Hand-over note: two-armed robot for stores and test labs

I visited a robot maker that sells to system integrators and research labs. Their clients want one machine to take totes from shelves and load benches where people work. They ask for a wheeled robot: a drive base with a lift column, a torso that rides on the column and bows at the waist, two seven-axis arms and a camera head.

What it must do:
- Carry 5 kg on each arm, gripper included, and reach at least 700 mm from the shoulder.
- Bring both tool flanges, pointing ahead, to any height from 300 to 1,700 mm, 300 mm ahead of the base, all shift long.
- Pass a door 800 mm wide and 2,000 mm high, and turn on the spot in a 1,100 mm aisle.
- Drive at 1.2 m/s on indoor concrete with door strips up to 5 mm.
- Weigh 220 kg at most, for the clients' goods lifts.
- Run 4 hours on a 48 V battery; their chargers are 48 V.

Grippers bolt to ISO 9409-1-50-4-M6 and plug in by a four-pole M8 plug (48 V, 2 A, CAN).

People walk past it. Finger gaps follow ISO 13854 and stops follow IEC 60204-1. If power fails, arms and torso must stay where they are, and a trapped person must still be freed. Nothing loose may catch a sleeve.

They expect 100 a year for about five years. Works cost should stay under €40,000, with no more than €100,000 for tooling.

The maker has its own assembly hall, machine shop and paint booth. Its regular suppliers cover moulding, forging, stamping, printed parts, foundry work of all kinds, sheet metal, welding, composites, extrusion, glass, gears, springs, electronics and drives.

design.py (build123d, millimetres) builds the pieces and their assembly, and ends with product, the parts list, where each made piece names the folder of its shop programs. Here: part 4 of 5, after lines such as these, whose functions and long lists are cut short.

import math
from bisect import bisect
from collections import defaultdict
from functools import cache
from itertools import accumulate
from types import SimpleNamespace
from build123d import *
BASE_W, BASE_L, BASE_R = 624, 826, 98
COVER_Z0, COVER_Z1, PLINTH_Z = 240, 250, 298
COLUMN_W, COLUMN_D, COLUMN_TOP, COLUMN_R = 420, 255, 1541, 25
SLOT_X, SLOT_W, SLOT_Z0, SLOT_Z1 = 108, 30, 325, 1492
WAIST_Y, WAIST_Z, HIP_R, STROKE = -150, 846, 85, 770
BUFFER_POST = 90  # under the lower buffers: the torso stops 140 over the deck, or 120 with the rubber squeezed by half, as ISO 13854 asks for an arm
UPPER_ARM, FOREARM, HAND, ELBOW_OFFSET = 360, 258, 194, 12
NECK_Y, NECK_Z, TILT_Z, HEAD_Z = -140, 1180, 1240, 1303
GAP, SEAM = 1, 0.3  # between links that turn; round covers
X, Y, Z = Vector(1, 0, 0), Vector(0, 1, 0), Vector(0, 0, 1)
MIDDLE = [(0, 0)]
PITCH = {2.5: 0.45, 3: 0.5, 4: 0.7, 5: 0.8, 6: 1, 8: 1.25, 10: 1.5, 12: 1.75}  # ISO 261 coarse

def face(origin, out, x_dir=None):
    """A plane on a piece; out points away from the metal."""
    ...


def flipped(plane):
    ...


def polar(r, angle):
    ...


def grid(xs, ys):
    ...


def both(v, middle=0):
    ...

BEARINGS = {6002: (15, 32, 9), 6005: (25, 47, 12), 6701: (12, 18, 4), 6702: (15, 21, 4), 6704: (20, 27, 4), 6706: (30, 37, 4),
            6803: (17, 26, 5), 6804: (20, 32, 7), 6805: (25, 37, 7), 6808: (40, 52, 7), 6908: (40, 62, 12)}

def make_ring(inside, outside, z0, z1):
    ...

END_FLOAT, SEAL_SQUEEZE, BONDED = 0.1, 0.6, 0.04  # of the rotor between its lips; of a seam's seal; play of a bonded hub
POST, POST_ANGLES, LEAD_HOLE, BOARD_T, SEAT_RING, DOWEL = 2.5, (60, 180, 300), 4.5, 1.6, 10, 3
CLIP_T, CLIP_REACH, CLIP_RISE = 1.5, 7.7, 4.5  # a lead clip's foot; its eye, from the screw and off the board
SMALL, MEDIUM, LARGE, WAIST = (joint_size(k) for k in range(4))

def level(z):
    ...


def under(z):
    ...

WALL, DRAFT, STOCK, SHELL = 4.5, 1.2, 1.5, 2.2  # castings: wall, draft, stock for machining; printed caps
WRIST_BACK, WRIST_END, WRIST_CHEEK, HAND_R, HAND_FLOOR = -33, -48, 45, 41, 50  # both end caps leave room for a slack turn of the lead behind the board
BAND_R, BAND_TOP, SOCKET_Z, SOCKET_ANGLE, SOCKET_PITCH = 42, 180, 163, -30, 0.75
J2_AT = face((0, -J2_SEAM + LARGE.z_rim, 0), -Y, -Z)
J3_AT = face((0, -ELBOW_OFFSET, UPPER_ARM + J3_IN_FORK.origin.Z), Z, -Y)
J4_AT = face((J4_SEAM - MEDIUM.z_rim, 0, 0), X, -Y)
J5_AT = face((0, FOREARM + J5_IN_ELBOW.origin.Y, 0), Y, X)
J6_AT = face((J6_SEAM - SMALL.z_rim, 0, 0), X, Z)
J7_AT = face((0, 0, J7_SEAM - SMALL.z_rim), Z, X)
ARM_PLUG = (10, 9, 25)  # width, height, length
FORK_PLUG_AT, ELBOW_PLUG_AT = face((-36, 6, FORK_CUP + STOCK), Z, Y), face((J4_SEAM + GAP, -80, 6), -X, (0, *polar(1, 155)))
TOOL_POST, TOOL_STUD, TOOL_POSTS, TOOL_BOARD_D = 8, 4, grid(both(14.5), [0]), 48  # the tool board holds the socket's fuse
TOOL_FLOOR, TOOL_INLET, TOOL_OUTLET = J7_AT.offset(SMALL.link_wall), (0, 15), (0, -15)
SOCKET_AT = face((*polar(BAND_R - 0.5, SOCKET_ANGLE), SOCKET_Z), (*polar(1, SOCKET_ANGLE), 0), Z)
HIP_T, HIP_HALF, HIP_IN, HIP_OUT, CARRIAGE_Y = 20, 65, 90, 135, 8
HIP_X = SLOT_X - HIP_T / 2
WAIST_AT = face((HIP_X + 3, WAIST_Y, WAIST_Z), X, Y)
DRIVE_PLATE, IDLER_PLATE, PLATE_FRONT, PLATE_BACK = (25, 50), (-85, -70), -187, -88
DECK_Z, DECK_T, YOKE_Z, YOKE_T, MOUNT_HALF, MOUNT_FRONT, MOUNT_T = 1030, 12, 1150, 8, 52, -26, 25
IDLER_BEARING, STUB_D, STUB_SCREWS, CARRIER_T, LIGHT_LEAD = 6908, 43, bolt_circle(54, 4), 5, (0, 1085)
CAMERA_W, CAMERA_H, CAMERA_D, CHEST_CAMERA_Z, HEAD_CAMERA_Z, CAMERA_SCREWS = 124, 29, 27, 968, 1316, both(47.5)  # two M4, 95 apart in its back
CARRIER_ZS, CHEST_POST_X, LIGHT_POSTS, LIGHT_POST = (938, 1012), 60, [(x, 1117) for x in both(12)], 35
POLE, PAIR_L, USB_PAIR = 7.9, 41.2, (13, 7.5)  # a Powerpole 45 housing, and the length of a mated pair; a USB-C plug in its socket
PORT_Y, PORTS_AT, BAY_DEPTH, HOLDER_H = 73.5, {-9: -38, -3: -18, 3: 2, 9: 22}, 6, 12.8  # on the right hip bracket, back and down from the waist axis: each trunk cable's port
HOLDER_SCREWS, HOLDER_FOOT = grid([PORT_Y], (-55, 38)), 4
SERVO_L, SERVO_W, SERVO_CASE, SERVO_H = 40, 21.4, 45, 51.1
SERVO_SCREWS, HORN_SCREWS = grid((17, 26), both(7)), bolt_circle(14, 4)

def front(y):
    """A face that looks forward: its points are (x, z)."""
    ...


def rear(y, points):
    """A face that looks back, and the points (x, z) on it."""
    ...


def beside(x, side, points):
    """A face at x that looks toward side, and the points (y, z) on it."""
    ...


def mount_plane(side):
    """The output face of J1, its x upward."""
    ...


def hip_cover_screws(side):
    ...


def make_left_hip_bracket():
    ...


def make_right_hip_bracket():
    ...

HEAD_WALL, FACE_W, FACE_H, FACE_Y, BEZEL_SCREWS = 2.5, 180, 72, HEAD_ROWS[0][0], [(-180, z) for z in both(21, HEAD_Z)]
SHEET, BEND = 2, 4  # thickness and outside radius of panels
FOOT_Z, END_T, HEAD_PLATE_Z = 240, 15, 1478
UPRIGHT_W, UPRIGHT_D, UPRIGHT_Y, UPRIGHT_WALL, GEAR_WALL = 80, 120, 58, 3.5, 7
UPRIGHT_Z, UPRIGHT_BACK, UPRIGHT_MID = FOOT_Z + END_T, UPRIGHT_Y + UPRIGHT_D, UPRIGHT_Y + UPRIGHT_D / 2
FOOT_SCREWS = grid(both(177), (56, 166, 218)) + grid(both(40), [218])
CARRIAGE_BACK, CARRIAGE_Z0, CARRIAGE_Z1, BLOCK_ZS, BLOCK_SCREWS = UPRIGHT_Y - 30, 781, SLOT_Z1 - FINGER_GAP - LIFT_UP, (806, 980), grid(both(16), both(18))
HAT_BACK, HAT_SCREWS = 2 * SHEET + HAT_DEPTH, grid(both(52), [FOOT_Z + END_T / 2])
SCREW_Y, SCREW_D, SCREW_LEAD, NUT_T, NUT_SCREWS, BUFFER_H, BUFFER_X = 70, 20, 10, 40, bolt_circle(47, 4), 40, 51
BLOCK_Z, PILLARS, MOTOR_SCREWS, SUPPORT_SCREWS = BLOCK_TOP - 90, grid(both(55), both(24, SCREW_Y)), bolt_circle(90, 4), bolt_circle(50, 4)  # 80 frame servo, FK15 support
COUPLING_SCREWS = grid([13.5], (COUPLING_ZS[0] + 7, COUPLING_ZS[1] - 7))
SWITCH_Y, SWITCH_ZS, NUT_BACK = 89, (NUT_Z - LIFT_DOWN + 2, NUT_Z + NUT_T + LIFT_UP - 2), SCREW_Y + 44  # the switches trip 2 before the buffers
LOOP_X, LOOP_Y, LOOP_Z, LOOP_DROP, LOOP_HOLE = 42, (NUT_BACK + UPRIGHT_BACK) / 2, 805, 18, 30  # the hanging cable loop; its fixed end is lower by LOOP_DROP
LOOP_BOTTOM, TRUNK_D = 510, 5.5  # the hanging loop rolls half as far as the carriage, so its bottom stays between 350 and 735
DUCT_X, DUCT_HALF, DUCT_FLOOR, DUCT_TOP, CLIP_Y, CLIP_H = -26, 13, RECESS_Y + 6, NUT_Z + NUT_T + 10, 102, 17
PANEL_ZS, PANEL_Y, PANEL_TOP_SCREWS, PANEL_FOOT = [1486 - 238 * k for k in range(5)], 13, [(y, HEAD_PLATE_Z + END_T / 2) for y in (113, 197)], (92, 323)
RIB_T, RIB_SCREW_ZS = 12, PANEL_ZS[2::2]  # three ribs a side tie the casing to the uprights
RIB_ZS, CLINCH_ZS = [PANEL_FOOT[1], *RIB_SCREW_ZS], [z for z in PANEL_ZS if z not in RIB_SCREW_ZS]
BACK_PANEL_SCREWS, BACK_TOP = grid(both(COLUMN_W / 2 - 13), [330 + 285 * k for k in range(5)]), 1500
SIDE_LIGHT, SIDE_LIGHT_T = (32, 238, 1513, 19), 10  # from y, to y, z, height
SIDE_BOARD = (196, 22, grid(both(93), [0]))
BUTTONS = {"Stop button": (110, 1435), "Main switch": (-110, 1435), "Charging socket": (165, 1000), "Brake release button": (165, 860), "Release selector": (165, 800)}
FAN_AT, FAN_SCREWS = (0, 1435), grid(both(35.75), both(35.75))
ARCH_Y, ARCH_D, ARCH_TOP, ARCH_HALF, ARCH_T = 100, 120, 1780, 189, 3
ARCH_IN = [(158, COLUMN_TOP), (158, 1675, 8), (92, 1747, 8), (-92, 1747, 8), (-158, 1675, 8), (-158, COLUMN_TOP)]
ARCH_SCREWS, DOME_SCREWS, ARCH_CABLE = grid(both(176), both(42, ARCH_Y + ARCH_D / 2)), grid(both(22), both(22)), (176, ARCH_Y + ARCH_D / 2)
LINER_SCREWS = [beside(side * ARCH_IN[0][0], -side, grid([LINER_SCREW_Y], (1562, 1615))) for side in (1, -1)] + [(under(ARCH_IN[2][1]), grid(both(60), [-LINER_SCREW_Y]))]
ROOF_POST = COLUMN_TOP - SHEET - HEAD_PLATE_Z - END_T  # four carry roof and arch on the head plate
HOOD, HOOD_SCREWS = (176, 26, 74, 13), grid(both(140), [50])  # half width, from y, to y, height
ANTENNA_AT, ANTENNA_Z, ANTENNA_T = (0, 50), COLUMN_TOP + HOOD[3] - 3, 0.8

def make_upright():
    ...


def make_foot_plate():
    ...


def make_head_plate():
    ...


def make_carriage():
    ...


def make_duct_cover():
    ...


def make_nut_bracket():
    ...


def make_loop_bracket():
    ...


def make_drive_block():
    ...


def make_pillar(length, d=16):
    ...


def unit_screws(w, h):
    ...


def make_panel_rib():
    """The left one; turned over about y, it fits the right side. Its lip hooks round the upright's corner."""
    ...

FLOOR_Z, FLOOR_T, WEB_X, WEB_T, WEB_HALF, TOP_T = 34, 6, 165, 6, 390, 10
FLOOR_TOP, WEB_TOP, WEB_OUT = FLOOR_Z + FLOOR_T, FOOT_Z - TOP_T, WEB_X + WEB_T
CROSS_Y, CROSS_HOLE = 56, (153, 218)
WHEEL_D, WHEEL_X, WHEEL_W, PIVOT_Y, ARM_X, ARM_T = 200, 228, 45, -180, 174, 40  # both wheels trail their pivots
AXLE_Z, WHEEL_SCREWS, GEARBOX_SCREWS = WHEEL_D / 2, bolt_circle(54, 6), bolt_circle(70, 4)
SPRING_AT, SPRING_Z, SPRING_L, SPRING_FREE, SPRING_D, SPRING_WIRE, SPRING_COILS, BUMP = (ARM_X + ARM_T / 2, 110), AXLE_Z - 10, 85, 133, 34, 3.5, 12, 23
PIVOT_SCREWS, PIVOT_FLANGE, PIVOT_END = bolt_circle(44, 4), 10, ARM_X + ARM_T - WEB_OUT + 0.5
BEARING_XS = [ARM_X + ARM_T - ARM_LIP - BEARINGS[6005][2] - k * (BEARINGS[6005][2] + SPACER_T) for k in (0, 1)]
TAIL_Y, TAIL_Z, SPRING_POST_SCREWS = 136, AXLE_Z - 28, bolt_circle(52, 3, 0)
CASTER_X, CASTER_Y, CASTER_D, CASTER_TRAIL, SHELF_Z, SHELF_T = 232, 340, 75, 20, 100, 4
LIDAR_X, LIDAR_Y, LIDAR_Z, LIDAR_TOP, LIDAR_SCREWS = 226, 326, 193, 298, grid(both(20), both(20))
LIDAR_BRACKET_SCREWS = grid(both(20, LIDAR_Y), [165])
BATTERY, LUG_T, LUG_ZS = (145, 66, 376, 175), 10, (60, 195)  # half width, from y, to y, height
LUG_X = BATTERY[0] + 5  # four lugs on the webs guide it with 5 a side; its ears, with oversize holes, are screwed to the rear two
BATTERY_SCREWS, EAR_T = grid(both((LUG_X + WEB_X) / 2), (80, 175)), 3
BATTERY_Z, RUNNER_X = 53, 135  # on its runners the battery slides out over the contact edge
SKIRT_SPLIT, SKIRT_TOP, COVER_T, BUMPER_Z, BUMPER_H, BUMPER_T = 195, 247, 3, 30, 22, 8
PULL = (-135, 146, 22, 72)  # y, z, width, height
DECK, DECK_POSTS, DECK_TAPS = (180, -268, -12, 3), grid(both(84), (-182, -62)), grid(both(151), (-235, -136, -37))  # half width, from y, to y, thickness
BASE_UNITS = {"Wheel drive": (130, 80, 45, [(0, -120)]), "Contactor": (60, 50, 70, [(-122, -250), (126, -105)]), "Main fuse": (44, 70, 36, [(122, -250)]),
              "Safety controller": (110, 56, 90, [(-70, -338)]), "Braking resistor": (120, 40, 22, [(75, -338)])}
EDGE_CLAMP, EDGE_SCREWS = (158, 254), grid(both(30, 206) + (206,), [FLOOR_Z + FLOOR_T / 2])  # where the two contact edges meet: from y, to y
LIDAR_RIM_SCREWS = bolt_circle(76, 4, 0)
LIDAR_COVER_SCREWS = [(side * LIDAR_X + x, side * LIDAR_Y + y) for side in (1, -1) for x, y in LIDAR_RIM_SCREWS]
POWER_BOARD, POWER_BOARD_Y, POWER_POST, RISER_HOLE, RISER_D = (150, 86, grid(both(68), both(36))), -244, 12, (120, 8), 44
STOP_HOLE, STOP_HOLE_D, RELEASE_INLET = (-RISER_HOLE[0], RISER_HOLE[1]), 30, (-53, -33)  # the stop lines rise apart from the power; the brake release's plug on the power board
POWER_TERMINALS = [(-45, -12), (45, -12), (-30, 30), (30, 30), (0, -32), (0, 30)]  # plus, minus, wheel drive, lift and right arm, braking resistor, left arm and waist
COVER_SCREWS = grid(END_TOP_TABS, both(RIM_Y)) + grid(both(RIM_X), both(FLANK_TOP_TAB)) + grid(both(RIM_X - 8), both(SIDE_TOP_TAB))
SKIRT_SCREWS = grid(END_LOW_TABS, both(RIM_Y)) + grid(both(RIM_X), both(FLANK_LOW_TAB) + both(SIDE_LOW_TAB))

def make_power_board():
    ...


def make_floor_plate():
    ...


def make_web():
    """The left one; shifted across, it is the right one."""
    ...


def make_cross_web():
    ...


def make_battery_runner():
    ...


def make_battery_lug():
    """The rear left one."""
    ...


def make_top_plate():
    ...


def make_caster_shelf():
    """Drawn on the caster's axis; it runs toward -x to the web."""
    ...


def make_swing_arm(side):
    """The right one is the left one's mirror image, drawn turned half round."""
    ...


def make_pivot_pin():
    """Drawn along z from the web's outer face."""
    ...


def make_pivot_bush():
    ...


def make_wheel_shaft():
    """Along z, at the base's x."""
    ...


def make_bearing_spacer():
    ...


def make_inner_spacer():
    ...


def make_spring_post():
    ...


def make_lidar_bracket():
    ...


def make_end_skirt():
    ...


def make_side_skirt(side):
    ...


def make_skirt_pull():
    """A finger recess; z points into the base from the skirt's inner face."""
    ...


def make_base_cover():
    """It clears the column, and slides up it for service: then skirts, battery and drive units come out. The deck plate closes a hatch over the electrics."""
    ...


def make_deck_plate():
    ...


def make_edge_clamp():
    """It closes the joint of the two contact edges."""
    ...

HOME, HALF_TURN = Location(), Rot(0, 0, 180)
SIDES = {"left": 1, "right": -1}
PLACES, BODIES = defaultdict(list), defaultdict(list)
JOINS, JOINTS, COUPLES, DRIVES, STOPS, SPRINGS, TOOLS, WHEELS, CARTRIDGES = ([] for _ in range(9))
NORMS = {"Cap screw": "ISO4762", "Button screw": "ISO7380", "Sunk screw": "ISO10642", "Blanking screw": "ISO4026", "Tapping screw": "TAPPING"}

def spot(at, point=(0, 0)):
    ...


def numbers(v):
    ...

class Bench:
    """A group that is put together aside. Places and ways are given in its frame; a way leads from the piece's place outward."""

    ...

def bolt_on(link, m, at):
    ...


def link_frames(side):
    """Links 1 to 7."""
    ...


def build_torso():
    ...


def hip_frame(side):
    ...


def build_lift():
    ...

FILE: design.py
def fit_panels(robot):
    face_panel, arch, hood, back = (Bench(name, "base") for name in ("front panel", "arch", "hood", "back panel"))
    crown = face((0, ARCH_Y + ARCH_D / 2, ARCH_IN[2][1]), Z)
    for side in (1, -1):
        for z in RIB_ZS:
            robot.put("Panel rib", Pos(0, 0, z) * Rot(0, 90 - 90 * side, 0), X * 70 * side)
        robot.screws(6, 20, *beside(side * (SLOT_X + UPRIGHT_W / 2 + 12), side, grid([UPRIGHT_MID], RIB_ZS)))
    panel = face_panel.put("Column front")
    for side in (1, -1):
        face_panel.clinch(3, *beside(side * (COLUMN_W / 2 - 2 * SHEET), -side, grid([PANEL_Y], CLINCH_ZS)), panel)
    face_panel.bush(10, level(COLUMN_TOP), ANTENNA_AT, panel)
    face_panel.put("Front stiffener", HOME, Y * 30, glue=panel)  # structural acrylic on both flanges leaves the face unmarked
    liner = arch.put("Arch liner")
    cheeks = [arch.put("Arch face", Pos(0, y, 0), Y * way, weld=liner) for y, way in ((0, -30), (ARCH_D - ARCH_T, 30))]
    arch.put("Cable bush 10", spot(level(COLUMN_TOP + ARCH_T), ARCH_CABLE), Z * 12, X * 40, press=liner)
    for at, points in LINER_SCREWS:
        arch.screws(4, 8, at, points, "Button screw")
    shell = hood.put("Antenna hood")
    hood.put("Antenna", HOME, Z * -30, glue=shell)
    face_panel.take(hood, Z * 30)
    face_panel.screws(2.9, 9.5, under(COLUMN_TOP - SHEET), [(x, -y) for x, y in HOOD_SCREWS], "Tapping screw")
    robot.take(face_panel, Z * 60, Y * -500)
    robot.screws(4, 10, front(HAT_BACK - SHEET), HAT_SCREWS, deep=70, then=[Z * 90])  # through the hatch under the deck plate
    robot.take(arch, Z * 30)
    robot.screws(6, 16, level(COLUMN_TOP + ARCH_T), ARCH_SCREWS)  # through the roof into the posts on the head plate
    robot.put("Dome lidar", flipped(crown), Z * -20, Y * -120)
    robot.screws(3, 8, crown.offset(ARCH_T), DOME_SCREWS)
    robot.put("Arch band", HOME, Z * 250, glue=cheeks)
    for name, side in SIDES.items():
        flank, x = Bench(f"{name} panel", "base"), COLUMN_W / 2 - SHEET
        lamp = face((side * x, sum(SIDE_LIGHT[:2]) / 2, SIDE_LIGHT[2]), X * -side)
        panel = flank.put(f"{name.title()} column side")
        flank.clinch(3, front(COLUMN_D - SHEET), [q for q in BACK_PANEL_SCREWS if q[0] * side > 0], panel)
        flank.put("Column insert", Pos(side * (x - SHEET / 2) - SHEET / 2, 0, 0), X * -30 * side, glue=panel)
        flank.put("Side light", lamp, X * -30 * side, glue=panel)
        flank.put("Side light board", flipped(lamp.offset(SIDE_LIGHT_T + BOARD_T)), X * -30 * side)
        flank.screws(3, 6, lamp.offset(SIDE_LIGHT_T + BOARD_T), SIDE_BOARD[2])
        robot.take(flank, X * 60 * side)
        robot.screws(3, 6, *beside(side * COLUMN_W / 2, side, grid([PANEL_Y], CLINCH_ZS)), "Button screw")
        robot.screws(3, 8, *beside(side * COLUMN_W / 2, side, PANEL_TOP_SCREWS + [PANEL_FOOT]), "Button screw")
        robot.screws(3, 10, *beside(side * COLUMN_W / 2, side, grid([PANEL_Y], RIB_SCREW_ZS)), "Button screw")
    y = COLUMN_D + SHEET
    back.put("Column back")
    back.several("Fan", front(COLUMN_D), [FAN_AT])
    back.screws(4, 16, *rear(y, [(FAN_AT[0] + a, FAN_AT[1] + b) for a, b in FAN_SCREWS]), "Button screw")
    for kind, point in BUTTONS.items():
        back.several(kind, *rear(y, [point]), 60)
    back.several("Panel nut", front(COLUMN_D), BUTTONS.values(), 50)
    robot.take(back, Y * 70)
    robot.screws(3, 6, *rear(y, BACK_PANEL_SCREWS), "Button screw")


def fit_wheel(base, name, floor):
    """A swing arm with its motor, wheel and spring."""
    arm, wheel, side = f"{name} swing arm", f"{name} wheel", SIDES[name]
    spring = SPRING_AT[0], side * SPRING_AT[1]
    unit, axle, pivot = Bench(f"{name} drive unit", arm, base.frame), face((0, 0, AXLE_Z), X), face((WEB_OUT, side * PIVOT_Y, AXLE_Z), X)
    outboard, inboard = (axle.offset(x) for x in BEARING_XS)
    lever = unit.put(f"{name.title()} swing arm")
    unit.put("Pivot bush", pivot, X * -60, press=lever)
    rings = [unit.bearing(6005, outboard, X * -50, wheel, arm)]
    unit.put("Bearing spacer", outboard, X * -40)
    unit.put("Inner spacer", outboard, X * -40, body=wheel)
    rings.append(unit.bearing(6005, inboard, X * -30, wheel, arm))
    shaft = unit.put("Wheel shaft", axle, X * 60, body=wheel, press=[inner for inner, _ in rings])
    unit.put("Circlip", inboard, X * -20, body=wheel, snap=shaft)
    unit.put("Bearing spacer", inboard, X * -20)
    JOINS.extend([outer, lever, "press"] for _, outer in rings)
    motor = unit.step([unit.lay("Wheel motor", axle), unit.lay("Wheel motor shaft", axle, wheel)], X * -60)
    for way in (1, -1):  # laid in from the side, and driven with a ball-ended key past the motor
        unit.screws(5, 16, flipped(axle.offset(ARM_X - 8)), [q for q in GEARBOX_SCREWS if q[0] * way > 0], then=[Y * 50 * way])
    base.put("Pivot pin", pivot, X * -70)
    base.screws(6, 16, flipped(pivot.offset(-WEB_T - PIVOT_FLANGE)), PIVOT_SCREWS)
    base.take(unit, X * 320)
    base.several("Pivot washer", pivot.offset(PIVOT_END), MIDDLE)
    base.screws(8, 16, pivot.offset(PIVOT_END + 3), MIDDLE)
    WHEELS.append([wheel, base.put("Drive wheel", axle, X * 10, Z * 45, X * 100, body=wheel)])
    base.screws(6, 16, axle.offset(WHEEL_X + 8), WHEEL_SCREWS, body=wheel)
    coil = base.put("Wheel spring", Pos(*spring, SPRING_Z), Z * 170)
    post = base.put("Spring post", Pos(*spring, 0), Z * 150)
    base.screws(5, 12, face((*spring, FOOT_Z + 5), Z), SPRING_POST_SCREWS)
    swing = lambda y, z, to: math.degrees(math.asin((to - AXLE_Z) / math.hypot(y - PIVOT_Y, z - AXLE_Z)) - math.atan2(z - AXLE_Z, y - PIVOT_Y))
    span = swing(TAIL_Y, TAIL_Z, FLOOR_TOP), -swing(SPRING_AT[1] + SPRING_D / 2 - SPRING_WIRE - 0.5, SPRING_Z + BUMP, SPRING_Z)
    base.joint(arm, "base", arm, pivot.origin, X * side, span)  # the wheel follows the floor over sills and into hollows
    base.joint(wheel, arm, wheel, (WHEEL_X, 0, AXLE_Z), X)
    STOPS.extend({"joint": arm, "at": at, "between": [lever, stop]} for at, stop in zip(numbers(span), (floor, post)))
    SPRINGS.append({"copy": coil, "from": [arm, base.point((*spring, SPRING_Z))], "to": ["base", base.point((*spring, SPRING_Z + SPRING_L))]})
    DRIVES.append({"joint": wheel, "by": motor, "rated": 22, "peak": 60, "speed": 860, "brake": True})


def fit_caster(base, name, x, y):
    fork, wheel, axle = f"{name} caster", f"{name} caster wheel", face((x, y + CASTER_TRAIL, CASTER_D / 2), X)
    *_, roller = base.step([base.lay("Caster stem", Pos(x, y, 0)), base.lay("Caster fork", Pos(x, y, 0), fork), base.lay("Caster wheel", axle, wheel)], Z * -130)
    base.several("Washer M12", level(SHELF_Z + SHELF_T), [(x, y)])
    base.several("Lock nut M12", level(SHELF_Z + SHELF_T + 2.5), [(x, y)])
    base.joint(fork, "base", fork, (x, y, SHELF_Z), Z)
    base.joint(wheel, fork, wheel, axle.origin, X)
    WHEELS.append([wheel, roller])


def build_base():
    base = Bench("robot", "base")
    halves = {"left": base.view(), "right": base.view(HALF_TURN)}
    floor = base.put("Floor plate")
    webs = [base.put("Web", Pos(x, 0, 0), Z * 60, weld=floor) for x in (0, -WEB_X - WEB_OUT)]
    cross = base.put("Cross web", HOME, Z * 220, weld=[floor, *webs])
    for half, web in zip(halves.values(), webs):
        for y in both(CASTER_Y):
            half.put("Caster shelf", Pos(CASTER_X, y, 0), X * 60, weld=web)
    for x, web in zip((0, -LUG_X - WEB_X), webs):
        for y in (0, BATTERY[1] + 40 - BATTERY[2]):
            base.put("Battery lug", Pos(x, y, 0), Z * 180, weld=web)
    for x in both(RUNNER_X):
        base.put("Battery runner", Pos(x, 0, 0), Z * 220, weld=floor)
    top = base.put("Top plate", HOME, Z * 60, weld=[cross, *webs])
    base.bush(RISER_D, level(FOOT_Z), RISER_HOLE, top)
    base.bush(STOP_HOLE_D, level(FOOT_Z), STOP_HOLE, top)
    base.put("Cable bush 16", spot(front(CROSS_Y - WEB_T), CROSS_HOLE), Y * -450, press=cross)
    for name, half in halves.items():
        for end, y in zip(("front", "rear"), both(CASTER_Y)):
            fit_caster(base, f"{end} {name}", SIDES[name] * CASTER_X, y)
        fit_wheel(half, name, floor)
        eye, at = Bench(f"{name} lidar", "base", half.frame), face((LIDAR_X, LIDAR_Y, LIDAR_Z), Z)
        eye.put("Lidar bracket")
        eye.several("Corner lidar", at, MIDDLE)
        eye.screws(4, 8, flipped(at.offset(-SHEET)), LIDAR_SCREWS)
        half.take(eye, X * 60)
        half.screws(5, 8, Plane.YZ.offset(WEB_OUT + SHEET), LIDAR_BRACKET_SCREWS)
    base.put("Battery", HOME, Y * 380)
    base.several("Washer M6", *rear(BATTERY[2] + EAR_T, BATTERY_SCREWS))
    base.screws(6, 16, *rear(BATTERY[2] + EAR_T + 1.6, BATTERY_SCREWS))
    for kind, (w, h, _, places) in BASE_UNITS.items():
        base.several(kind, level(FLOOR_TOP), places, 220)
        base.screws(4, 8, level(FLOOR_TOP + 2), [(x + a, y + b) for x, y in places for a, b in unit_screws(w, h)])
    points = [(x, y + POWER_BOARD_Y) for x, y in POWER_BOARD[2]]
    base.several("Power board post", level(FLOOR_TOP), points)
    base.several("Power board", level(FLOOR_TOP + POWER_POST), [(0, POWER_BOARD_Y)], 220)
    base.screws(3, 6, level(FLOOR_TOP + POWER_POST + BOARD_T), points)
    base.several("Deck post", level(FLOOR_TOP), DECK_POSTS, 220)
    base.screws(6, 20, under(FLOOR_Z), [(x, -y) for x, y in DECK_POSTS], "Sunk screw")

    under_tabs = under(SKIRT_TOP - SHEET)
    for name, half in zip(("front", "rear"), halves.values()):
        end = Bench(f"{name} skirt", "base", half.frame)
        end.clinch(4, under_tabs, [(x, -y) for x, y in COVER_SCREWS if y < -SKIRT_SPLIT], end.put("End skirt"))
        half.take(end, Y * -260)
    for name, side in SIDES.items():
        flank = Bench(f"{name} skirt", "base")
        skirt = flank.put(f"{name.title()} side skirt")
        flank.clinch(4, under_tabs, [(x, -y) for x, y in COVER_SCREWS if x * side > 0 and abs(y) < SKIRT_SPLIT], skirt)
        flank.put("Skirt pull", face((side * (BASE_W / 2 - SHEET), *PULL[:2]), X * -side), X * -30 * side, glue=skirt)
        base.take(flank, X * 60 * side)
    base.screws(4, 8, level(FLOOR_TOP + SHEET), SKIRT_SCREWS)
    for half in halves.values():
        half.put("Contact edge", HOME, Y * -620, glue=floor)
    for half in halves.values():
        half.put("Edge clamp", HOME, X * 30)
        half.screws(3, 10, *beside(BASE_W / 2 + BUMPER_T - 4, 1, EDGE_SCREWS))
    base.put("Base cover", HOME, Z * 80)
    base.screws(4, 8, level(COVER_Z1), COVER_SCREWS, "Button screw")
    base.screws(3, 8, level(COVER_Z1), LIDAR_COVER_SCREWS, "Button screw")
    return base


def build_robot():
    robot = build_base()
    robot.take(build_lift(), Z * 90)
    robot.screws(10, 25, level(UPRIGHT_Z), FOOT_SCREWS, deep=80, then=[Y * 250])
    fit_panels(robot)
    robot.put("Deck plate", HOME, Z * 30)
    robot.screws(6, 16, level(PLINTH_Z + DECK[3]), DECK_POSTS, "Button screw")
    torso, pivot = build_torso()
    robot.take(torso, X * -6.5, Y * -260)
    hips = robot.view(body="carriage")
    hips.put("Waist stub", hip_frame(-1).offset(HIP_T), X * -55, press=pivot)
    hips.screws(4, 10, hip_frame(-1).offset(HIP_T + 3), STUB_SCREWS)
    bay, (hub, *drives) = hip_frame(-1).offset(HIP_T - BAY_DEPTH), grid([PORT_Y], PORTS_AT.values())
    hips.several("Hip connector", bay, drives)
    hips.several("Hub connector", bay, [hub])
    hips.several("USB connector", bay.offset(POLE), [hub])
    hips.put("Connector holder", hip_frame(-1), X * -30)
    hips.screws(3, 10, hip_frame(-1).offset(HIP_T + HOLDER_FOOT), HOLDER_SCREWS)
    bolt_on(hips, WAIST, WAIST_AT)
    for name, side in SIDES.items():
        hips.put(f"{name.title()} hip cover", hip_frame(side), X * (37 if side > 0 else 41) * side, Z * -200)
        hips.screws(4, 10, hip_frame(side).offset(HIP_T + 4), hip_cover_screws(side))
    return robot.steps


# ---------------------------------------------------------------- pieces
ALLOY, SHEET_ALLOY, CAST_ALLOY, STEEL, SHAFT_STEEL, ROTOR_STEEL = "aluminium 6061-T6", "aluminium 5052-H32", "aluminium A356", "mild steel S235", "steel C45", "alloy steel 42CrMo4"
WHITE, BLACK, DARK, FRAME, GREEN, BARE, BOARD = "#f1f1f1 paint", "#222222 paint", "#3c3c3c paint", "dark grey paint", "#8cf5a5 plastic", "aluminium", "green plastic"
CASTER = "swivel caster 75 with stem M12, 120 kg"
WHEEL_MOTOR = "flat servo gear motor 48 V 400 W, outer rotor 90, 3000 rpm, with planetary gearbox 20:1, encoder and brake with hand release"
LIFT_MOTOR = "servo motor 48 V 750 W, 2.4 Nm, 80 frame, with brake and absolute encoder"
BALL_SCREW, SUPPORT = "ball screw 20 x 10 with flange nut", "fixed support bearing unit FK15"
SERVO = "serial bus servo 12 V, 4 Nm, with magnetic encoder"


def made(name, material, finish):
    return {name: {"folder": name.lower().replace(" ", "_"), "material": material, "finish": finish}}


def bought(name, sold_as, finish, material, grams, *threads, **words):
    return {name: {"bought": sold_as, "finish": finish, "material": material, "grams": round(grams, 1), **({"threads": sum(threads, [])} if threads else {}), **words}}


def thread(d, at, points, depth, male=False, pitch=None):
    return [{"male": male, "d": d, "pitch": pitch or PITCH[d], "from": numbers(at.from_local_coords((*p, 0))), "to": numbers(at.from_local_coords((*p, -depth)))} for p in points]


def spacer(d, length, stud=6):
    return f"hexagon spacer M{d} x {length:g}, male and female", "brass", "brass", 0.018 * d * d * length, thread(d, Plane.XY, MIDDLE, stud, True), thread(d, level(length), MIDDLE, 2.6 * d)


PANEL_THREAD = thread(22, Plane.XY, MIDDLE, 12, True, 1)


def joint_pieces(m):
    n = m.size
    reducer = f"strain wave reducer, hollow hat type with crossed-roller bearing, size {n}, {m.ratio}:1"
    motor, brake = f"frameless torque motor {m.stator} x {m.stator_t}, 48 V {m.amps} A, {m.motor_nm} Nm", f"spring-applied brake 48 V 11 W, {m.brake_nm:g} Nm"
    return [
        made(f"Motor housing {n}", ALLOY, BARE), made(f"Bearing plate {n}", ALLOY, BARE), made(f"Rotor shaft {n}", ROTOR_STEEL, "steel"),
        made(f"Output flange {n}", ALLOY, BARE), made(f"Cable tube {n}", ROTOR_STEEL, "steel"), made(f"Tail sleeve {n}", SHAFT_STEEL, "steel"), made(f"Driver board {n}", "FR4", BOARD),
        bought(f"Stator {n}", motor, "copper", "steel", 0.72 * m.motor_g), bought(f"Rotor {n}", motor, "nickel", "steel", 0.28 * m.motor_g),
        bought(f"Shaft seal {n}", f"shaft seal {m.shaft} x {m.bearing_d} x 3.5, NBR", "black rubber", "rubber", m.shaft / 8),
        bought(f"Tube seal {n}", f"shaft seal {m.tube} x {m.tube_seal} x {m.tube_seal_t}, NBR", "black rubber", "rubber", m.tube / 12),
        bought(f"Lip seal {n}", f"lip seal {m.outside + 1} x {m.outside + 4} x {2 + GAP + SEAL_SQUEEZE:g}, NBR", "light grey rubber", "rubber", m.outside / 50),
        bought(f"Wave generator {n}", reducer, "steel", "steel", 0.14 * m.reducer_g), bought(f"Flexspline {n}", reducer, "steel", "steel", 0.1 * m.reducer_g),
        bought(f"Rigid ring {n}", reducer, "steel", "steel", 0.14 * m.reducer_g), bought(f"Roller outer ring {n}", reducer, "steel", "steel", 0.34 * m.reducer_g),
        bought(f"Roller inner ring {n}", reducer, "steel", "steel", 0.28 * m.reducer_g, thread(m.bolt, level(m.z_roller), m.out_points, 2.6 * m.bolt)),
        bought(f"Brake {n}", brake, "blackened steel", "steel", 0.85 * m.brake_g), bought(f"Brake disc {n}", brake, "steel", "steel", 0.15 * m.brake_g),
        bought(f"Motor encoder ring {n}", f"magnetic encoder ring {m.tube + 20} on a hub", "dark grey plastic", "steel", 0.6 * m.tube),
        bought(f"Output encoder ring {n}", f"magnetic encoder ring {m.tube + 11}", "dark grey plastic", "steel", 0.2 * m.tube),
        bought(f"Board post {n}", *spacer(POST, m.post_l)),
    ]


def standard_pieces():
    """Screws, dowels, nuts, washers and bearings, by the names that the layout gave them."""
    for name in PLACES:
        kind, _, size = name.rpartition(" ")
        norm = {**NORMS, "Dowel": "ISO2338", "Lock nut": "ISO7040", "Clinch nut": "CLINCH", "Washer": "ISO7089"}.get(kind)
        if norm and size[-1].isdigit():
            yield {name: {"bought": f"{norm} {size}"}}
    for size, (bore, outside, width) in BEARINGS.items():
        for name in (f"Bearing {size} inner ring", f"Bearing {size} outer ring"):
            yield {name: {"bought": f"BEARING {size}"}} if bore < 40 and size // 100 != 67 else bought(name, f"ball bearing {size}, {bore} x {outside} x {width}", "steel", "steel", 0.002 * (outside**2 - bore**2) * width)

def all_pieces():
    rows = [
        made("Floor plate", STEEL, FRAME),
        made("Web", STEEL, FRAME),
        made("Cross web", STEEL, FRAME),
        made("Caster shelf", STEEL, FRAME),
        made("Battery runner", STEEL, FRAME),
        made("Top plate", STEEL, FRAME),
        made("Battery lug", STEEL, FRAME),
        made("Left swing arm", ALLOY, BARE),
        made("Right swing arm", ALLOY, BARE),
        made("Edge clamp", "PA12", DARK),
        made("Pivot bush", "phosphor bronze", "bronze"),
        made("Bearing spacer", ALLOY, BARE),
        made("Inner spacer", SHAFT_STEEL, "steel"),
        made("Pivot pin", SHAFT_STEEL, "steel"),
        made("Wheel shaft", SHAFT_STEEL, "steel"),
        made("Wheel spring", "spring steel", "steel"),
        made("Spring post", ALLOY, BARE),
        made("Lidar bracket", STEEL, FRAME),
        made("Power board", "FR4", BOARD),
        made("Deck post", ALLOY, BARE),
        made("End skirt", SHEET_ALLOY, WHITE),
        made("Left side skirt", SHEET_ALLOY, WHITE),
        made("Right side skirt", SHEET_ALLOY, WHITE),
        made("Skirt pull", "PA12", "light grey paint"),
        made("Base cover", "ABS", "#242424 plastic"),
        made("Deck plate", SHEET_ALLOY, "#3a3a3a paint"),
        made("Foot plate", ALLOY, BARE),
        made("Upright", "aluminium 6063-T6", DARK),
        made("Pillar", ALLOY, BARE),
        made("Drive block", ALLOY, BARE),
        made("Nut bracket", ALLOY, BARE),
        made("Loop bracket", STEEL, FRAME),
        made("Carriage", ALLOY, DARK),
        made("Left hip bracket", ALLOY, DARK),
        made("Right hip bracket", ALLOY, DARK),
        made("Duct cover", SHEET_ALLOY, BARE),
        made("Head plate", ALLOY, DARK),
        made("Roof post", ALLOY, BARE),
        made("Panel rib", SHEET_ALLOY, BARE),
        made("Gear plate", SHEET_ALLOY, BARE),
        made("Column front", SHEET_ALLOY, BLACK),
        made("Front stiffener", SHEET_ALLOY, BARE),
        made("Left column side", SHEET_ALLOY, WHITE),
        made("Right column side", SHEET_ALLOY, WHITE),
        made("Column insert", SHEET_ALLOY, BLACK),
        made("Column back", SHEET_ALLOY, WHITE),
        made("Side light", "acrylic", GREEN),
        made("Side light board", "FR4", BOARD),
        made("Arch face", SHEET_ALLOY, BLACK),
        made("Arch liner", SHEET_ALLOY, BLACK),
        made("Arch band", SHEET_ALLOY, WHITE),
        made("Antenna hood", "PA12", WHITE),
        made("Waist stub", SHAFT_STEEL, "steel"),
        made("Left hip cover", "PA12", WHITE),
        made("Right hip cover", "PA12", WHITE),
        made("Connector holder", "PA12", "white plastic"),
        made("Drive plate", ALLOY, BARE),
        made("Idler plate", ALLOY, BARE),
        made("Shoulder deck", ALLOY, BARE),
        made("Shoulder mount", ALLOY, BARE),
        made("Neck yoke", ALLOY, BARE),
        made("Camera carrier", SHEET_ALLOY, BARE),
        made("Chest light board", "FR4", BOARD),
        made("Chest", "ABS", WHITE),
        made("Chest bezel", "PA12", BLACK),
        made("Chest bar", "resin", GREEN),
        made("Chest chevron", "resin", GREEN),
        made("Torso back", "ABS", WHITE),
        made("Collar", "PA12", BLACK),
        made("Neck", "PA12", BLACK),
        made("Head shell", "PA12", WHITE),
        made("Head bezel", "PA12", BLACK),
        made("Head cap", "PA12", BLACK),
        made("Shoulder hub", ALLOY, WHITE),
        made("Shoulder link", CAST_ALLOY, WHITE),
        made("Fork link", CAST_ALLOY, WHITE),
        made("Fork cover", "PA12", WHITE),
        made("Fork cap", "PA12", WHITE),
        made("Upper arm", CAST_ALLOY, WHITE),
        made("Elbow end cap", "PA12", WHITE),
        made("Elbow link", CAST_ALLOY, WHITE),
        made("Elbow cover", "PA12", WHITE),
        made("Elbow cap", "PA12", WHITE),
        made("Forearm", CAST_ALLOY, WHITE),
        made("Wrist end cap", "PA12", WHITE),
        made("Wrist link", CAST_ALLOY, WHITE),
        made("Wrist cap", "PA12", WHITE),
        made("Tool band", ALLOY, "#9a9a9a paint"),
        made("Tool flange", ALLOY, BARE),
        made("Tool board", "FR4", BOARD),
        bought("Caster stem", CASTER, "zinc steel", "steel", 130, thread(12, level(SHELF_Z + 25), MIDDLE, 25, True)),
        bought("Caster fork", CASTER, "zinc steel", "steel", 210),
        bought("Caster wheel", CASTER, "grey rubber", "polyurethane", 150),
        bought("Wheel motor", WHEEL_MOTOR, DARK, "steel", 2600),
        bought("Wheel motor shaft", WHEEL_MOTOR, "steel", "steel", 100, thread(5, level(ARM_X + 38), MIDDLE, 14)),
        bought("Drive wheel", "flanged drive wheel 200 x 45, polyurethane tyre on an aluminium hub", "grey rubber", "polyurethane", 1600),
        bought("Circlip", "circlip DIN 471, 25 x 1.2", "blackened steel", "spring steel", 1.9, flexible=True),
        bought("Pivot washer", "large washer DIN 440, 9 x 28 x 3", "zinc steel", "steel", 13),
        bought("Corner lidar", "360 degree laser scanner 24 V 3 W", "#151515 plastic", "plastic", 330, thread(4, under(0), LIDAR_SCREWS, 8), thread(3, level(COVER_Z1 - COVER_T - LIDAR_Z), LIDAR_RIM_SCREWS, 4)),
        bought("Battery", "LiFePO4 battery pack 48 V 45 Ah, 80 A, with protection circuit, thermistors, isolator and touch-proof sockets", "#30465e paint", "steel", 24000),
        bought("Wheel drive", "two-axis servo drive 48 V, 2 x 30 A peak, with brake outputs, two-channel safe stop, safe torque off and standstill output", DARK, "aluminium", 700),
        bought("Contactor", "DC contactor 100 A, coil 24 V, with mirror contact and precharge", "black plastic", "plastic", 420),
        bought("Main fuse", "covered fuse block 58 V with minus bar and fuses of 80, 25, 15 and 3 A", "black plastic", "plastic", 160),
        bought("Safety controller", "two-channel safety controller 24 V 5 W, with timed outputs", "yellow plastic", "plastic", 450),
        bought("Braking resistor", "braking resistor 5 ohm 200 W with chopper and thermal switch", BARE, "aluminium", 280),
        bought("Power board post", *spacer(3, POWER_POST)),
        bought("Contact edge", "pressure-sensitive safety edge 22 x 8, self-adhesive, made to length", "#1c1c1c rubber", "rubber", 260),
        bought("Rail", "profile rail size 20 x 1150", "#6a6a6a paint", "steel", 2540),
        bought("Rail block", "linear guide block size 20", "steel", "steel", 300, thread(5, front(-30), BLOCK_SCREWS, 8)),
        bought("Cable bush 10", "nylon cable bush for a hole of 10", "black plastic", "plastic", 0.4),
        bought("Cable bush 16", "nylon cable bush for a hole of 16", "black plastic", "plastic", 0.7),
        bought("Cable bush 30", "nylon cable bush for a hole of 30", "black plastic", "plastic", 1.3),
        bought("Cable bush 44", "nylon cable bush for a hole of 44", "black plastic", "plastic", 2),
        bought("Cable clamp", "split strain-relief grommet for a hole of 30 and four cables of 5.5", "black rubber", "rubber", 5),
        bought("Cable clip", "split cable clamp for four cables of 5.5", "black plastic", "plastic", 6),
        bought("Antenna", "self-adhesive Wi-Fi antenna 100 x 16 with its lead", "black plastic", "plastic", 2),
        bought("Limit switch", "flat inductive limit switch 24 V, 3 mm on all metals", "blue plastic", "plastic", 15),
        bought("Screw support", SUPPORT, "blackened steel", "steel", 380),
        bought("Support sleeve", SUPPORT, "steel", "steel", 70),
        bought("Ball screw", BALL_SCREW, "steel", "steel", 2430),
        bought("Ball nut", BALL_SCREW, "steel", "steel", 340),
        bought("Coupling", "clamping bellows coupling 19 / 12, 10 Nm", BARE, "aluminium", 110, thread(4, *rear(-0.75, COUPLING_SCREWS), 9)),
        bought("Lift motor", LIFT_MOTOR, DARK, "steel", 3200),
        bought("Lift motor shaft", LIFT_MOTOR, "steel", "steel", 150),
        bought("Buffer", "rubber buffer 20 x 40 with stud M6", "black rubber", "rubber", 22, thread(6, Plane.XY, MIDDLE, 12, True)),
        bought("Buffer post", *spacer(6, BUFFER_POST, 12)),
        bought("Lift drive", "servo drive 48 V, 60 A peak, with brake and relay outputs, rescue input, two-channel safe stop, safe torque off and standstill output", DARK, "aluminium", 550),
        bought("Shorting relay", "dynamic brake relay, three break contacts of 30 A, coil 48 V 2 W", "black plastic", "plastic", 130),
        bought("Converter", "DC converter 48 V to 24 V 10 A and 12 V 10 A", BARE, "aluminium", 1000),
        bought("Arm controller", "embedded arm controller 48 V, CAN FD master, two outlets of 20 A, 40 A peak, with rescue inputs, two-channel safe stop, safe cut-off of the outlets and standstill output", BARE, "aluminium", 1100),
        bought("Computer", "fanless computer 24 V 60 W", DARK, "aluminium", 1900),
        bought("Dome lidar", "dome laser scanner 12 V 7 W", "#151515 plastic", "plastic", 265, thread(3, under(0), DOME_SCREWS, 6)),
        bought("Fan", "fan 80 x 25, 24 V 2 W", "black plastic", "plastic", 85, thread(4, level(25), FAN_SCREWS, 25)),
        bought("Stop button", "emergency stop button 22 mm, two break contacts", "red plastic", "plastic", 60, PANEL_THREAD),
        bought("Main switch", "latching push switch 22 mm, 48 V 5 A", "stainless steel", "steel", 45, PANEL_THREAD),
        bought("Brake release button", "guarded hold-to-run button 22 mm, 48 V 5 A", "blue plastic", "plastic", 45, PANEL_THREAD),
        bought("Release selector", "rotary selector switch 22 mm, four positions, 48 V 1 A", "black plastic", "plastic", 45, PANEL_THREAD),
        bought("Charging socket", "capped charging socket 22 mm, 58 V 25 A", "black plastic", "plastic", 40, PANEL_THREAD),
        bought("Panel nut", "panel nut M22 x 1", "zinc steel", "steel", 5, thread(22, level(4), MIDDLE, 4, pitch=1)),
        bought("Torso hub", "USB 3 hub 12 V 2 A", DARK, "aluminium", 40),
        bought("Servo supply", "servo bus adapter with converter 48 V to 12 V 5 A", DARK, "aluminium", 45),
        bought("Hip connector", "Powerpole 45 connector, keyed block of 2 x 2 poles, 45 A, mated pair", "red plastic", "plastic", 26),
        bought("Hub connector", "Powerpole 15 connector, two poles, 15 A, mated pair", "black plastic", "plastic", 11),
        bought("USB connector", "USB-C plug and cable socket, USB 3, mated pair", "black plastic", "plastic", 6),
        bought("Arm plug", "latching wire-to-wire connector, six poles of 12.5 A, mated pair in a self-adhesive clip", "black plastic", "plastic", 5),
        bought("Lead clip 17", "nylon P-clip for a lead of 3.5", "white plastic", "plastic", 0.2),
        bought("Lead clip 20", "nylon P-clip for a lead of 4.5", "white plastic", "plastic", 0.2),
        bought("Tool board post", *spacer(POST, TOOL_POST, TOOL_STUD)),
        bought("Light post", *spacer(3, LIGHT_POST)),
        bought("Depth camera", "stereo depth camera 124 x 29 x 27, USB 5 V 3 W", "#101010 plastic", "aluminium", 105, thread(4, under(0), grid(CAMERA_SCREWS, [0]), 6)),
        bought("Servo case", SERVO, "black plastic", "aluminium", 75, thread(2.5, Plane.XY, SERVO_SCREWS, 7)),
        bought("Servo horn", SERVO, BARE, "aluminium", 8, thread(2.5, level(SERVO_H - SERVO_CASE), HORN_SCREWS, 6)),
        bought("Tool socket", "panel socket M8, four poles, 60 V 4 A", "nickel", "brass", 9, thread(10, Plane.XY, MIDDLE, 12, True, SOCKET_PITCH)),
        *(row for m in (SMALL, MEDIUM, LARGE, WAIST) for row in joint_pieces(m)),
        *standard_pieces(),
    ]
    return {name: words for row in rows for name, words in row.items() if name in PLACES}


def copies(name, piece):
    return [place * piece for place in PLACES[name]]


def arms(**angles):
    """The same move of both arms; joints that turn about the arm's length are mirrored."""
    return {f"{name} {joint}": angle * (side if joint in ("J3", "J5", "J7") else 1) for name, side in SIDES.items() for joint, angle in angles.items()}


# ---------------------------------------------------------------- cables
BEND_RADIUS, PLUG, SLACK = 3.4, 3.4, 4  # in diameters; how far a plug holds a lead off its board; the least room under a slack loop


def on(body, *points, frame=HOME):
    return [(body, (spot(frame) * Pos(*p[:3])).position, *p[3:]) for p in points]


def cable(d, corners, finish="black rubber"):
    """A cable along straight runs; each corner (body, point) or (body, point, radius) is rounded."""
    ways = [(b[1] - a[1]).normalized() for a, b in zip(corners, corners[1:])]
    through = [(*corners[0][:2], ways[0])]
    for (body, corner, *radius), a, b in zip(corners[1:], ways, ways[1:]):
        r, angle = radius[0] if radius else BEND_RADIUS * d, math.radians(a.get_angle(b))
        start, inward, steps = corner - a * r * math.tan(angle / 2), (b - a * a.dot(b)).normalized(), math.ceil(angle / 0.55)
        for t in (angle * k / steps for k in range(steps + 1)):
            through.append((body, start + a * r * math.sin(t) + inward * r * (1 - math.cos(t)), a * math.cos(t) + inward * math.sin(t)))
    through.append((*corners[-1][:2], ways[-1]))
    return {"d": d, "finish": finish, "through": [[body, numbers(p), numbers(way)] for body, p, way in through]}


def off_board(m, body, frame, d, way=0, rise=1.6, clipped=False):
    """From a driver board to the mouth of the cable tube. The lead, of size d, first makes a turn behind the board, which takes up the joint's twist.
    way: where room is short, the turn keeps to that side of x. rise: its height over the parts, in diameters. clipped: it is soldered in, and begins at its clip."""
    top, r, (x, y) = m.z_board - BOARD_T, 2 * BEND_RADIUS * d + 1, m.post_points[0]
    high = top - SLACK - rise * d
    x, y, z = (x - 3 - 6 * (way or 1), y - CLIP_REACH, top - CLIP_RISE) if clipped else (0, m.tube / 2 + 9, top - PLUG)
    corners = ((way * r, -r), (0, -r), (0, 0)) if way else ((r, -r), (-r, -r), (-r, 0), (0, 0))
    first = [(0, y, z), (way * r, y, high)] if clipped and way else [(corners[0][0], y, z if clipped else high)]
    return on(body, (x, y, z), *first, *[(*corner, high) for corner in corners], frame=frame)


def onto_board(m, body, frame, z):
    """From the room beside a motor housing at height z, through the board's notch, to its plug."""
    r, top = m.can / 2 + 3.5, m.z_board - BOARD_T - PLUG
    return on(body, (0, -r, z), (0, -r, top), (0, BEND_RADIUS * m.lead + 2 - r, top), frame=frame)


def in_line(plug, *runs):
    """Points on an arm plug's axis, each so far beyond one of its ends."""
    return [tuple(plug.from_local_coords((run + math.copysign(ARM_PLUG[2] / 2, runs[0] + runs[-1]), 0, ARM_PLUG[1] / 2))) for run in runs]


def arm_cables(name, side):
    f, link = link_frames(side), [f"{name} link {k}" for k in range(8)]
    j2, j3, j4, j5, j6, j7 = f[1] * spot(J2_AT), f[3] * spot(J3_AT), f[3] * spot(J4_AT), f[5] * spot(J5_AT), f[5] * spot(J6_AT), f[6] * spot(J7_AT)
    at = lambda k, *points: on(link[k], *points, frame=f[k])
    top, cup, board = SMALL.z_board - BOARD_T, FORK_PLUG_AT.origin.Z + ARM_PLUG[1] / 2, TOOL_FLOOR.origin.Z + TOOL_POST + BOARD_T + 2
    yield cable(4.5, off_board(LARGE, "torso", mount_plane(side), 4.5, min(side, 0), clipped=True) + at(1, (-112, 0, 0), (-78, 14, 0)) + onto_board(LARGE, link[1], j2, -56))
    yield cable(4.5, off_board(LARGE, link[1], j2, 4.5, clipped=True) + at(2, (0, -54, 0), (0, -53, -42), (0, -42.5, -68), (5, -41, cup), *in_line(FORK_PLUG_AT, -9, 0)))
    yield cable(4.5, at(2, *in_line(FORK_PLUG_AT, 0, 14), (0, 36, cup), (0, 0, cup)) + off_board(MEDIUM, link[3], j3, 4.5)[::-1])
    yield cable(4, on(link[3], (0, -20, MEDIUM.z_board - BOARD_T), frame=j3) + at(3, (-20, -12, 140), (-22.5, 0, 90)) + onto_board(MEDIUM, link[3], j4, -53.5))
    yield cable(3.5, off_board(MEDIUM, link[3], j4, 3.5, rise=1, clipped=True) + at(4, (36.6, 0, 0), (36.6, -46, 0), *in_line(ELBOW_PLUG_AT, -6, 0)))
    yield cable(3.5, at(4, *in_line(ELBOW_PLUG_AT, 0, 8), (0, -110, ELBOW_OFFSET)) + off_board(SMALL, link[5], j5, 3.5, -1)[::-1])
    yield cable(3, on(link[5], (-15, -9, top), frame=j5) + onto_board(SMALL, link[5], j6, -46.5))
    service = [(x, y, HAND_FLOOR + WALL + 4) for x, y in ((35.2, 0), (-25, 0), (-25, 25), (12, 25), (12, -10))]  # J7 is plugged in before it goes into its seat
    yield cable(3, off_board(SMALL, link[5], j6, 3, rise=1) + at(6, (35.2, 0, 0), *service) + on(link[6], (12, -10, top), frame=j7))
    yield cable(3, off_board(SMALL, link[6], j7, 3) + at(7, (0, 0, board + 12), (0, TOOL_INLET[1] + 6, board + 12), (0, TOOL_INLET[1] + 6, board)))
    yield cable(3, at(7, (*TOOL_OUTLET, board + 1), tuple(SOCKET_AT.offset(-28).origin), tuple(SOCKET_AT.offset(-15).origin)))


def trunk(o, source, end):
    """One of four cables that lie side by side, o off the middle: from a unit behind the gear plate through the hanging loop and the carriage's duct to its connector at the hip, and on into the torso."""
    x, y, z, fixed, duct = DUCT_X + o, LOOP_Y - o, WAIST_Z - o, WAIST_Z - LOOP_DROP + o, DUCT_FLOOR - 3
    floor, port, (fore, aft) = BAY_DEPTH - HIP_X - HIP_T, WAIST_Z - PORTS_AT[o], both(PAIR_L / 2, WAIST_Y + PORT_Y)
    way, plug, out = floor - 3, floor - POLE, -128.5  # out: over the heads of the stub's screws
    column = on("base", (source[0], 205, source[1]), (134 - o, 205, source[1]), (134 - o, 205, fixed), (LOOP_X, 205, fixed), (LOOP_X, y, fixed), (LOOP_X, y, LOOP_BOTTOM, LOOP_X - 1))
    twist = [(-LOOP_X, y, 850), ((DUCT_X - LOOP_X) / 2 + 0.7 * o, LOOP_Y - 0.7 * o, 905), (x, LOOP_Y, 960)]
    carriage = on("carriage", (-LOOP_X, y, LOOP_BOTTOM, LOOP_X - 1), *twist, (x, LOOP_Y, DUCT_TOP), (x, duct, DUCT_TOP), (x, duct, z), (way, duct, z), (way, aft + 29, z), (plug, aft + 12, port), (plug, aft, port))
    yield cable(TRUNK_D, column + carriage)
    yield cable(TRUNK_D, on("carriage", (plug, fore, port), (plug, fore - 9, port), (out, -124, port + (z - port) * 0.4), (out, -156, z)) + on("torso", (o - 41, -156, z)) + end)


def torso_cables():
    to_shoulder = lambda side: on("torso", (-18, min(10 * side, 0), LARGE.z_board - BOARD_T - PLUG), frame=mount_plane(side))
    yield from trunk(-9, (100, 1230), on("torso", (-50, -140, 930), (-38, -140, 988), (-38, -171, 988)))
    yield from trunk(-3, (90, 1100), on("torso", (-44, -156, 900), (-17, -114, 975), (-16.5, -121, 1028), (-24.5, -129.5, 1056)) + to_shoulder(-1))
    yield from trunk(3, (90, 960), on("torso", (-38, -156, 885), (-30, -156, 915), (14, -122, 960), (14, -122, 1030)) + to_shoulder(1))
    yield from trunk(9, (90, 900), on("torso", (-20, -162, 800)))
    yield cable(2, on("torso", (-20, -162, 800), (-19, -196, 812)))  # the CAN pair goes on to its own plug
    yield cable(3, on("torso", (-22, -171, 986), (-22, -150, 986), (0, -150, CHEST_CAMERA_Z), (0, PLATE_FRONT - CARRIER_T, CHEST_CAMERA_Z)))
    yield cable(3, on("torso", (-18, -171, 1004), (-18, -155, 1004), (0, -158, 1028), (0, -158, LIGHT_LEAD[1]), (0, PLATE_FRONT - CARRIER_T - LIGHT_POST, LIGHT_LEAD[1])))
    yield cable(3, on("torso", (10, -171, 1006), (10, -140, 1006), (0, -135, 1035), (0, -135, YOKE_Z - SERVO_CASE)))
    yield cable(4, on("torso", (-20, -175, 880), (-21, -160, 935), (17, -146, 955), (17, -146, 992), (17, -171, 992)))  # from the waist's board to the servo supply
    yield cable(3, on("torso", (-16, -171, 995), (-16, -158, 995), (6, -158, 995), (6, -171, 995)))
    for x, start, end in ((-1.2, 2, on("neck", (22, NECK_Y, 1232), (22, NECK_Y, 1250), (0, NECK_Y, 1250))),
                          (-5, -30, on("neck", (18, NECK_Y + 6, 1232)) + on("head", (18, NECK_Y + 6, 1290), (0, NECK_Y + 4, HEAD_CAMERA_Z), (0, FACE_Y + CAMERA_D + 1, HEAD_CAMERA_Z)))):
        rise = on("torso", (start, -171, 1003), (start, -150, 1003), (x, -107, 1015), (x, -106, 1060), (x, -92, 1110), (x, -92, 1166))
        yield cable(3, rise + on("neck", (x, NECK_Y, 1166), (x, NECK_Y, 1203)) + end)


def riser(across, d, start, lane, end, aside=0, high=279):
    """A cable from the base up through the top plate, and along an upright to the back of the column. across, aside: its place in the bush; the sign of lane says which bush."""
    side = math.copysign(1, lane)
    x, y = side * (RISER_HOLE[0] + 4.6 * across + aside), RISER_HOLE[1] - 4.6 * across + aside
    z = 199.5 + 7 * across - aside / 4
    low = on("base", start, (*start[:2], z), (x, -205, z), (x, y, z), (x, y, high), (lane, y + 0.6 * abs(lane - x), high))
    return cable(d, low + on("base", (lane, end[0][0], high), (lane, *end[0]), *end[1:]))


def base_cables():
    board, safety = FLOOR_TOP + POWER_POST + BOARD_T, FLOOR_TOP + BASE_UNITS["Safety controller"][2]
    run = lambda d, *points, finish="black rubber": cable(d, on("base", *points), finish)
    terminal = lambda k, z=board: (POWER_TERMINALS[k][0], POWER_TERMINALS[k][1] + POWER_BOARD_Y, z)
    yield run(8, (95, 59, 170), (95, 25, 170), (122, -25, 170), (122, -232, 170), (122, -232, 76), finish="red rubber")
    yield run(8, (60, 59, 170), (62, -90, 170), (106, -150, 170), (106, -222, 170), (106, -222, 76))
    yield run(8, (106, -278, 76), (106, -278, 135), terminal(1, 135), terminal(1))
    yield run(8, (134, -232, 76), (134, -232, 150), (140, -118, 150), (140, -118, 110), finish="red rubber")
    yield run(8, (112, -100, 110), (112, -100, 145), (30, -118, 145), (-30, -200, 175), (-122, -270, 165), (-122, -270, 110), finish="red rubber")
    yield run(3, (-55, -330, safety), (-55, -330, 160), (146, -300, 160), (148, -92, 160), (148, -92, 110))
    yield run(8, (-122, -238, 110), (-122, -238, 150), terminal(0, 150), terminal(0), finish="red rubber")
    yield run(7, terminal(2), terminal(2, 125), (-20, -140, 125), (-20, -140, 85))
    yield run(5, terminal(4), terminal(4, 100), (75, -338, 100), (75, -338, 62))
    yield run(3, (-110, -320, safety), (-110, -320, 150), (-142, -262, 150), (-142, -262, 110))
    for name, side in SIDES.items():
        yield cable(7, on("base", (side * 28, -95, 85), (side * 28, -95, 168)) + on(f"{name} swing arm", (side * 28, 0, 168), (side * 28, 0, AXLE_Z + 30)))
    yield run(4, (-196, -LIDAR_Y, 228), (-95, -LIDAR_Y, 228), (-95, -LIDAR_Y, safety))
    yield run(4, (196, LIDAR_Y, 226), (156, LIDAR_Y, 226), (155, 70, 218), (155, -300, 218), (-40, -338, 218), (-40, -338, safety))
    yield run(3, (-40, -BASE_L / 2, 42), (-40, -398, 42), (-40, -384, 70), (-40, -366, 70))
    # The rear edge's lead lies on the floor, under the battery's ears and lugs, and rises ahead of them.
    yield run(3, (159, BASE_L / 2, 42), (159, 88, 42), (159, 88, 214), (151.5, 62, 214), (150.5, -290, 218), (-55, -315, 224), (-55, -315, safety))
    yield riser(-2.5, 7, terminal(3), 158, [(205, 600), (65, 205, 600)])
    yield riser(-1.5, 5, (108, -250, 76), 165.5, [(205, 715), (85, 205, 715)])
    yield riser(-0.5, 4, (-25, -320, safety), 173, [(205, 735), (85, 205, 735)])
    yield riser(0.5, 4, (-70, -320, safety), 180.5, [(195, 1435), (110, 195, 1435), (110, 215, 1435)])
    x, z = BUTTONS["Charging socket"]
    yield riser(1.5, 6, (138, -250, 76), 188, [(172, z - 100), (x, 172, z), (x, 215, z)])
    yield riser(2.5, 4, (58, -135, 85), 195.5, [(216, 630), (65, 216, 630)])  # the network runs from the computer by the lift drive to the wheel drive
    x, z = BUTTONS["Brake release button"]
    yield riser(0.8, 4, (120, -245, 76), 173, [(186, z - 80), (x, 186, z), (x, 215, z)], -9, 285)
    inlet, bush = (RELEASE_INLET[0], RELEASE_INLET[1] + POWER_BOARD_Y), (RISER_HOLE[0] + 9, RISER_HOLE[1] + 9)  # from the button down to the power board's release inlet
    yield run(4, (x - 6, 215, z + 5), (x - 6, 178, z + 5), (151.5, 178, z - 90), (151.5, 178, 270), (151.5, 30, 270), (*bush, 270), (*bush, 180), (146, -40, 180), (146, inlet[1], 180), (*inlet, 180), (*inlet, board))
    _, low = BUTTONS["Release selector"]
    yield run(3, (x + 3, 215, z - 7), (x + 3, 201, z - 7), (x + 3, 201, low + 7), (x + 3, 215, low + 7))
    for k, (lane, end, high) in enumerate(((150, 65, 642), (149, 90, 880), (154, 90, 1045))):  # from the selector to the rescue inputs of lift drive and arm controllers
        start = x - 6 + 2 * (k == 2), low - 6 + 5 * k
        yield run(3, (start[0], 215, start[1]), (start[0], 195, start[1]), (lane, 195, low + math.copysign(30, high - low)), (lane, 195, high), (end, 195, high))
    for k, (x, y, z) in enumerate(((-65, 205, 578), (-90, 226, 890), (-90, 226, 1040))):  # stop lines, from the safety controller to lift drive and arm controllers
        yield riser(k - 1, 4, (-102 - 8 * k, -340 - 8 * k, safety), -188 - 7 * k, [(y, z), (x, y, z)])
    yield riser(-0.8, 7, terminal(5), 202, [(226, 930), (90, 226, 930)], -9, 291)
    yield run(4, (-65, 216, 600), (-180, 216, 600), (-180, 216, 1280), (-100, 216, 1280))
    yield run(4, (-50, -145, 85), (-50, -145, 181), (-84, -352, 181), (-84, -352, safety))  # the wheel drive's stop line
    yield run(1.5, (*ANTENNA_AT, ANTENNA_Z - ANTENNA_T), (*ANTENNA_AT, 1515), (20, 150, 1515), (20, 150, 1405), (20, 205, 1405), (20, 205, 1330))
    yield run(7, (0, 200, 570), (0, 200, 530))
    yield run(7, (0, 200, 490), (0, 200, 285), (0, SCREW_Y + 39, 285))
    yield run(7, (-65, 205, 615), (-128, 205, 615), (-128, 205, 1060), (-90, 205, 1060))
    for x, z, high in ((-120, 900, 1240), (-128, 1060, 1225)):  # network of the arm controllers
        yield run(4, (-90, 218, z + 60), (-256 - x, 218, z + 60), (-256 - x, 218, high), (-100, 218, high))
    yield run(5, (-85, 212, 745), (-146, 212, 745), (-146, 212, 1260), (-100, 212, 1260))
    yield run(3, (-85, 195, 770), (-154, 195, 770), (-154, 195, 1435), (-110, 195, 1435), (-110, 215, 1435))
    yield run(3, (65, 101, SWITCH_ZS[0]), (65, 140, SWITCH_ZS[0]), (64, 165, 520), (40, 200, 520), (40, 200, 570))
    yield run(3, (65, 101, SWITCH_ZS[1]), (65, 190, SWITCH_ZS[1]), (-162, 190, 1400), (-162, 190, 590), (-65, 190, 590))
    yield run(4, (0, ARCH_CABLE[1], ARCH_IN[2][1]), (0, ARCH_CABLE[1], 1764), (96, ARCH_CABLE[1], 1764), (*ARCH_CABLE, 1682), (*ARCH_CABLE, 1410), (160, 215, 1380), (80, 215, 1370), (80, 215, 1330))
    for side in (1, -1):
        yield run(3, (side * 196.4, 140, SIDE_LIGHT[2]), (side * 164, 140, SIDE_LIGHT[2]), (side * 164, 140, 1400), (side * 170, 228, 1300), (side * 100, 228, 1300))
    yield run(2, (30, 236, FAN_AT[1] - 40), (30, 236, 1330))


def all_cables():
    leads = [cable(d, on(body, (*point, z), (*point, m.z_board), frame=frame)) for m, body, frame in CARTRIDGES
             for d, point, z in ((2.5, m.lead_point[0], m.z_stator), (1.5, polar(m.posts / 2 - 4.5, 135), m.z_brake))]
    return [*base_cables(), *torso_cables(), *(run for name, side in SIDES.items() for run in arm_cables(name, side)), *leads]


if __name__ == "__main__":
    order = build_robot()
    assembly = Compound(children=[
        *copies("Floor plate", make_floor_plate()),  # Floor plate
        *copies("Web", make_web()),  # Web
        *copies("Cross web", make_cross_web()),  # Cross web
        *copies("Caster shelf", make_caster_shelf()),  # Caster shelf
        *copies("Battery runner", make_battery_runner()),  # Battery runner
        *copies("Top plate", make_top_plate()),  # Top plate
        *copies("Battery lug", make_battery_lug()),  # Battery lug
        *copies("Left swing arm", make_swing_arm(1)),  # Left swing arm
        *copies("Right swing arm", make_swing_arm(-1)),  # Right swing arm
        *copies("Edge clamp", make_edge_clamp()),  # Edge clamp
        *copies("Pivot bush", make_pivot_bush()),  # Pivot bush
        *copies("Bearing spacer", make_bearing_spacer()),  # Bearing spacer
        *copies("Inner spacer", make_inner_spacer()),  # Inner spacer
        *copies("Pivot pin", make_pivot_pin()),  # Pivot pin
        *copies("Wheel shaft", make_wheel_shaft()),  # Wheel shaft
        *copies("Wheel spring", make_ring(SPRING_D - 2 * SPRING_WIRE, SPRING_D, 0, SPRING_L)),  # Wheel spring
        *copies("Spring post", make_spring_post()),  # Spring post
        *copies("Lidar bracket", make_lidar_bracket()),  # Lidar bracket
        *copies("Power board", make_power_board()),  # Power board
        *copies("Deck post", make_pillar(PLINTH_Z - FLOOR_TOP)),  # Deck post
        *copies("End skirt", make_end_skirt()),  # End skirt
        *copies("Left side skirt", make_side_skirt(1)),  # Left side skirt
        *copies("Right side skirt", make_side_skirt(-1)),  # Right side skirt
        *copies("Skirt pull", make_skirt_pull()),  # Skirt pull
        *copies("Base cover", make_base_cover()),  # Base cover
        *copies("Deck plate", make_deck_plate()),  # Deck plate
        *copies("Foot plate", make_foot_plate()),  # Foot plate
        *copies("Upright", make_upright()),  # Upright
        *copies("Pillar", make_pillar(BLOCK_Z - UPRIGHT_Z)),  # Pillar
        *copies("Drive block", make_drive_block()),  # Drive block
        *copies("Nut bracket", make_nut_bracket()),  # Nut bracket
        *copies("Loop bracket", make_loop_bracket()),  # Loop bracket
        *copies("Carriage", make_carriage()),  # Carriage
        *copies("Left hip bracket", make_left_hip_bracket()),  # Left hip bracket
        *copies("Right hip bracket", make_right_hip_bracket()),  # Right hip bracket
        *copies("Head plate", make_head_plate()),  # Head plate
        *copies("Duct cover", make_duct_cover()),  # Duct cover
        *copies("Roof post", make_pillar(ROOF_POST)),  # Roof post
        *copies("Panel rib", make_panel_rib()),  # Panel rib
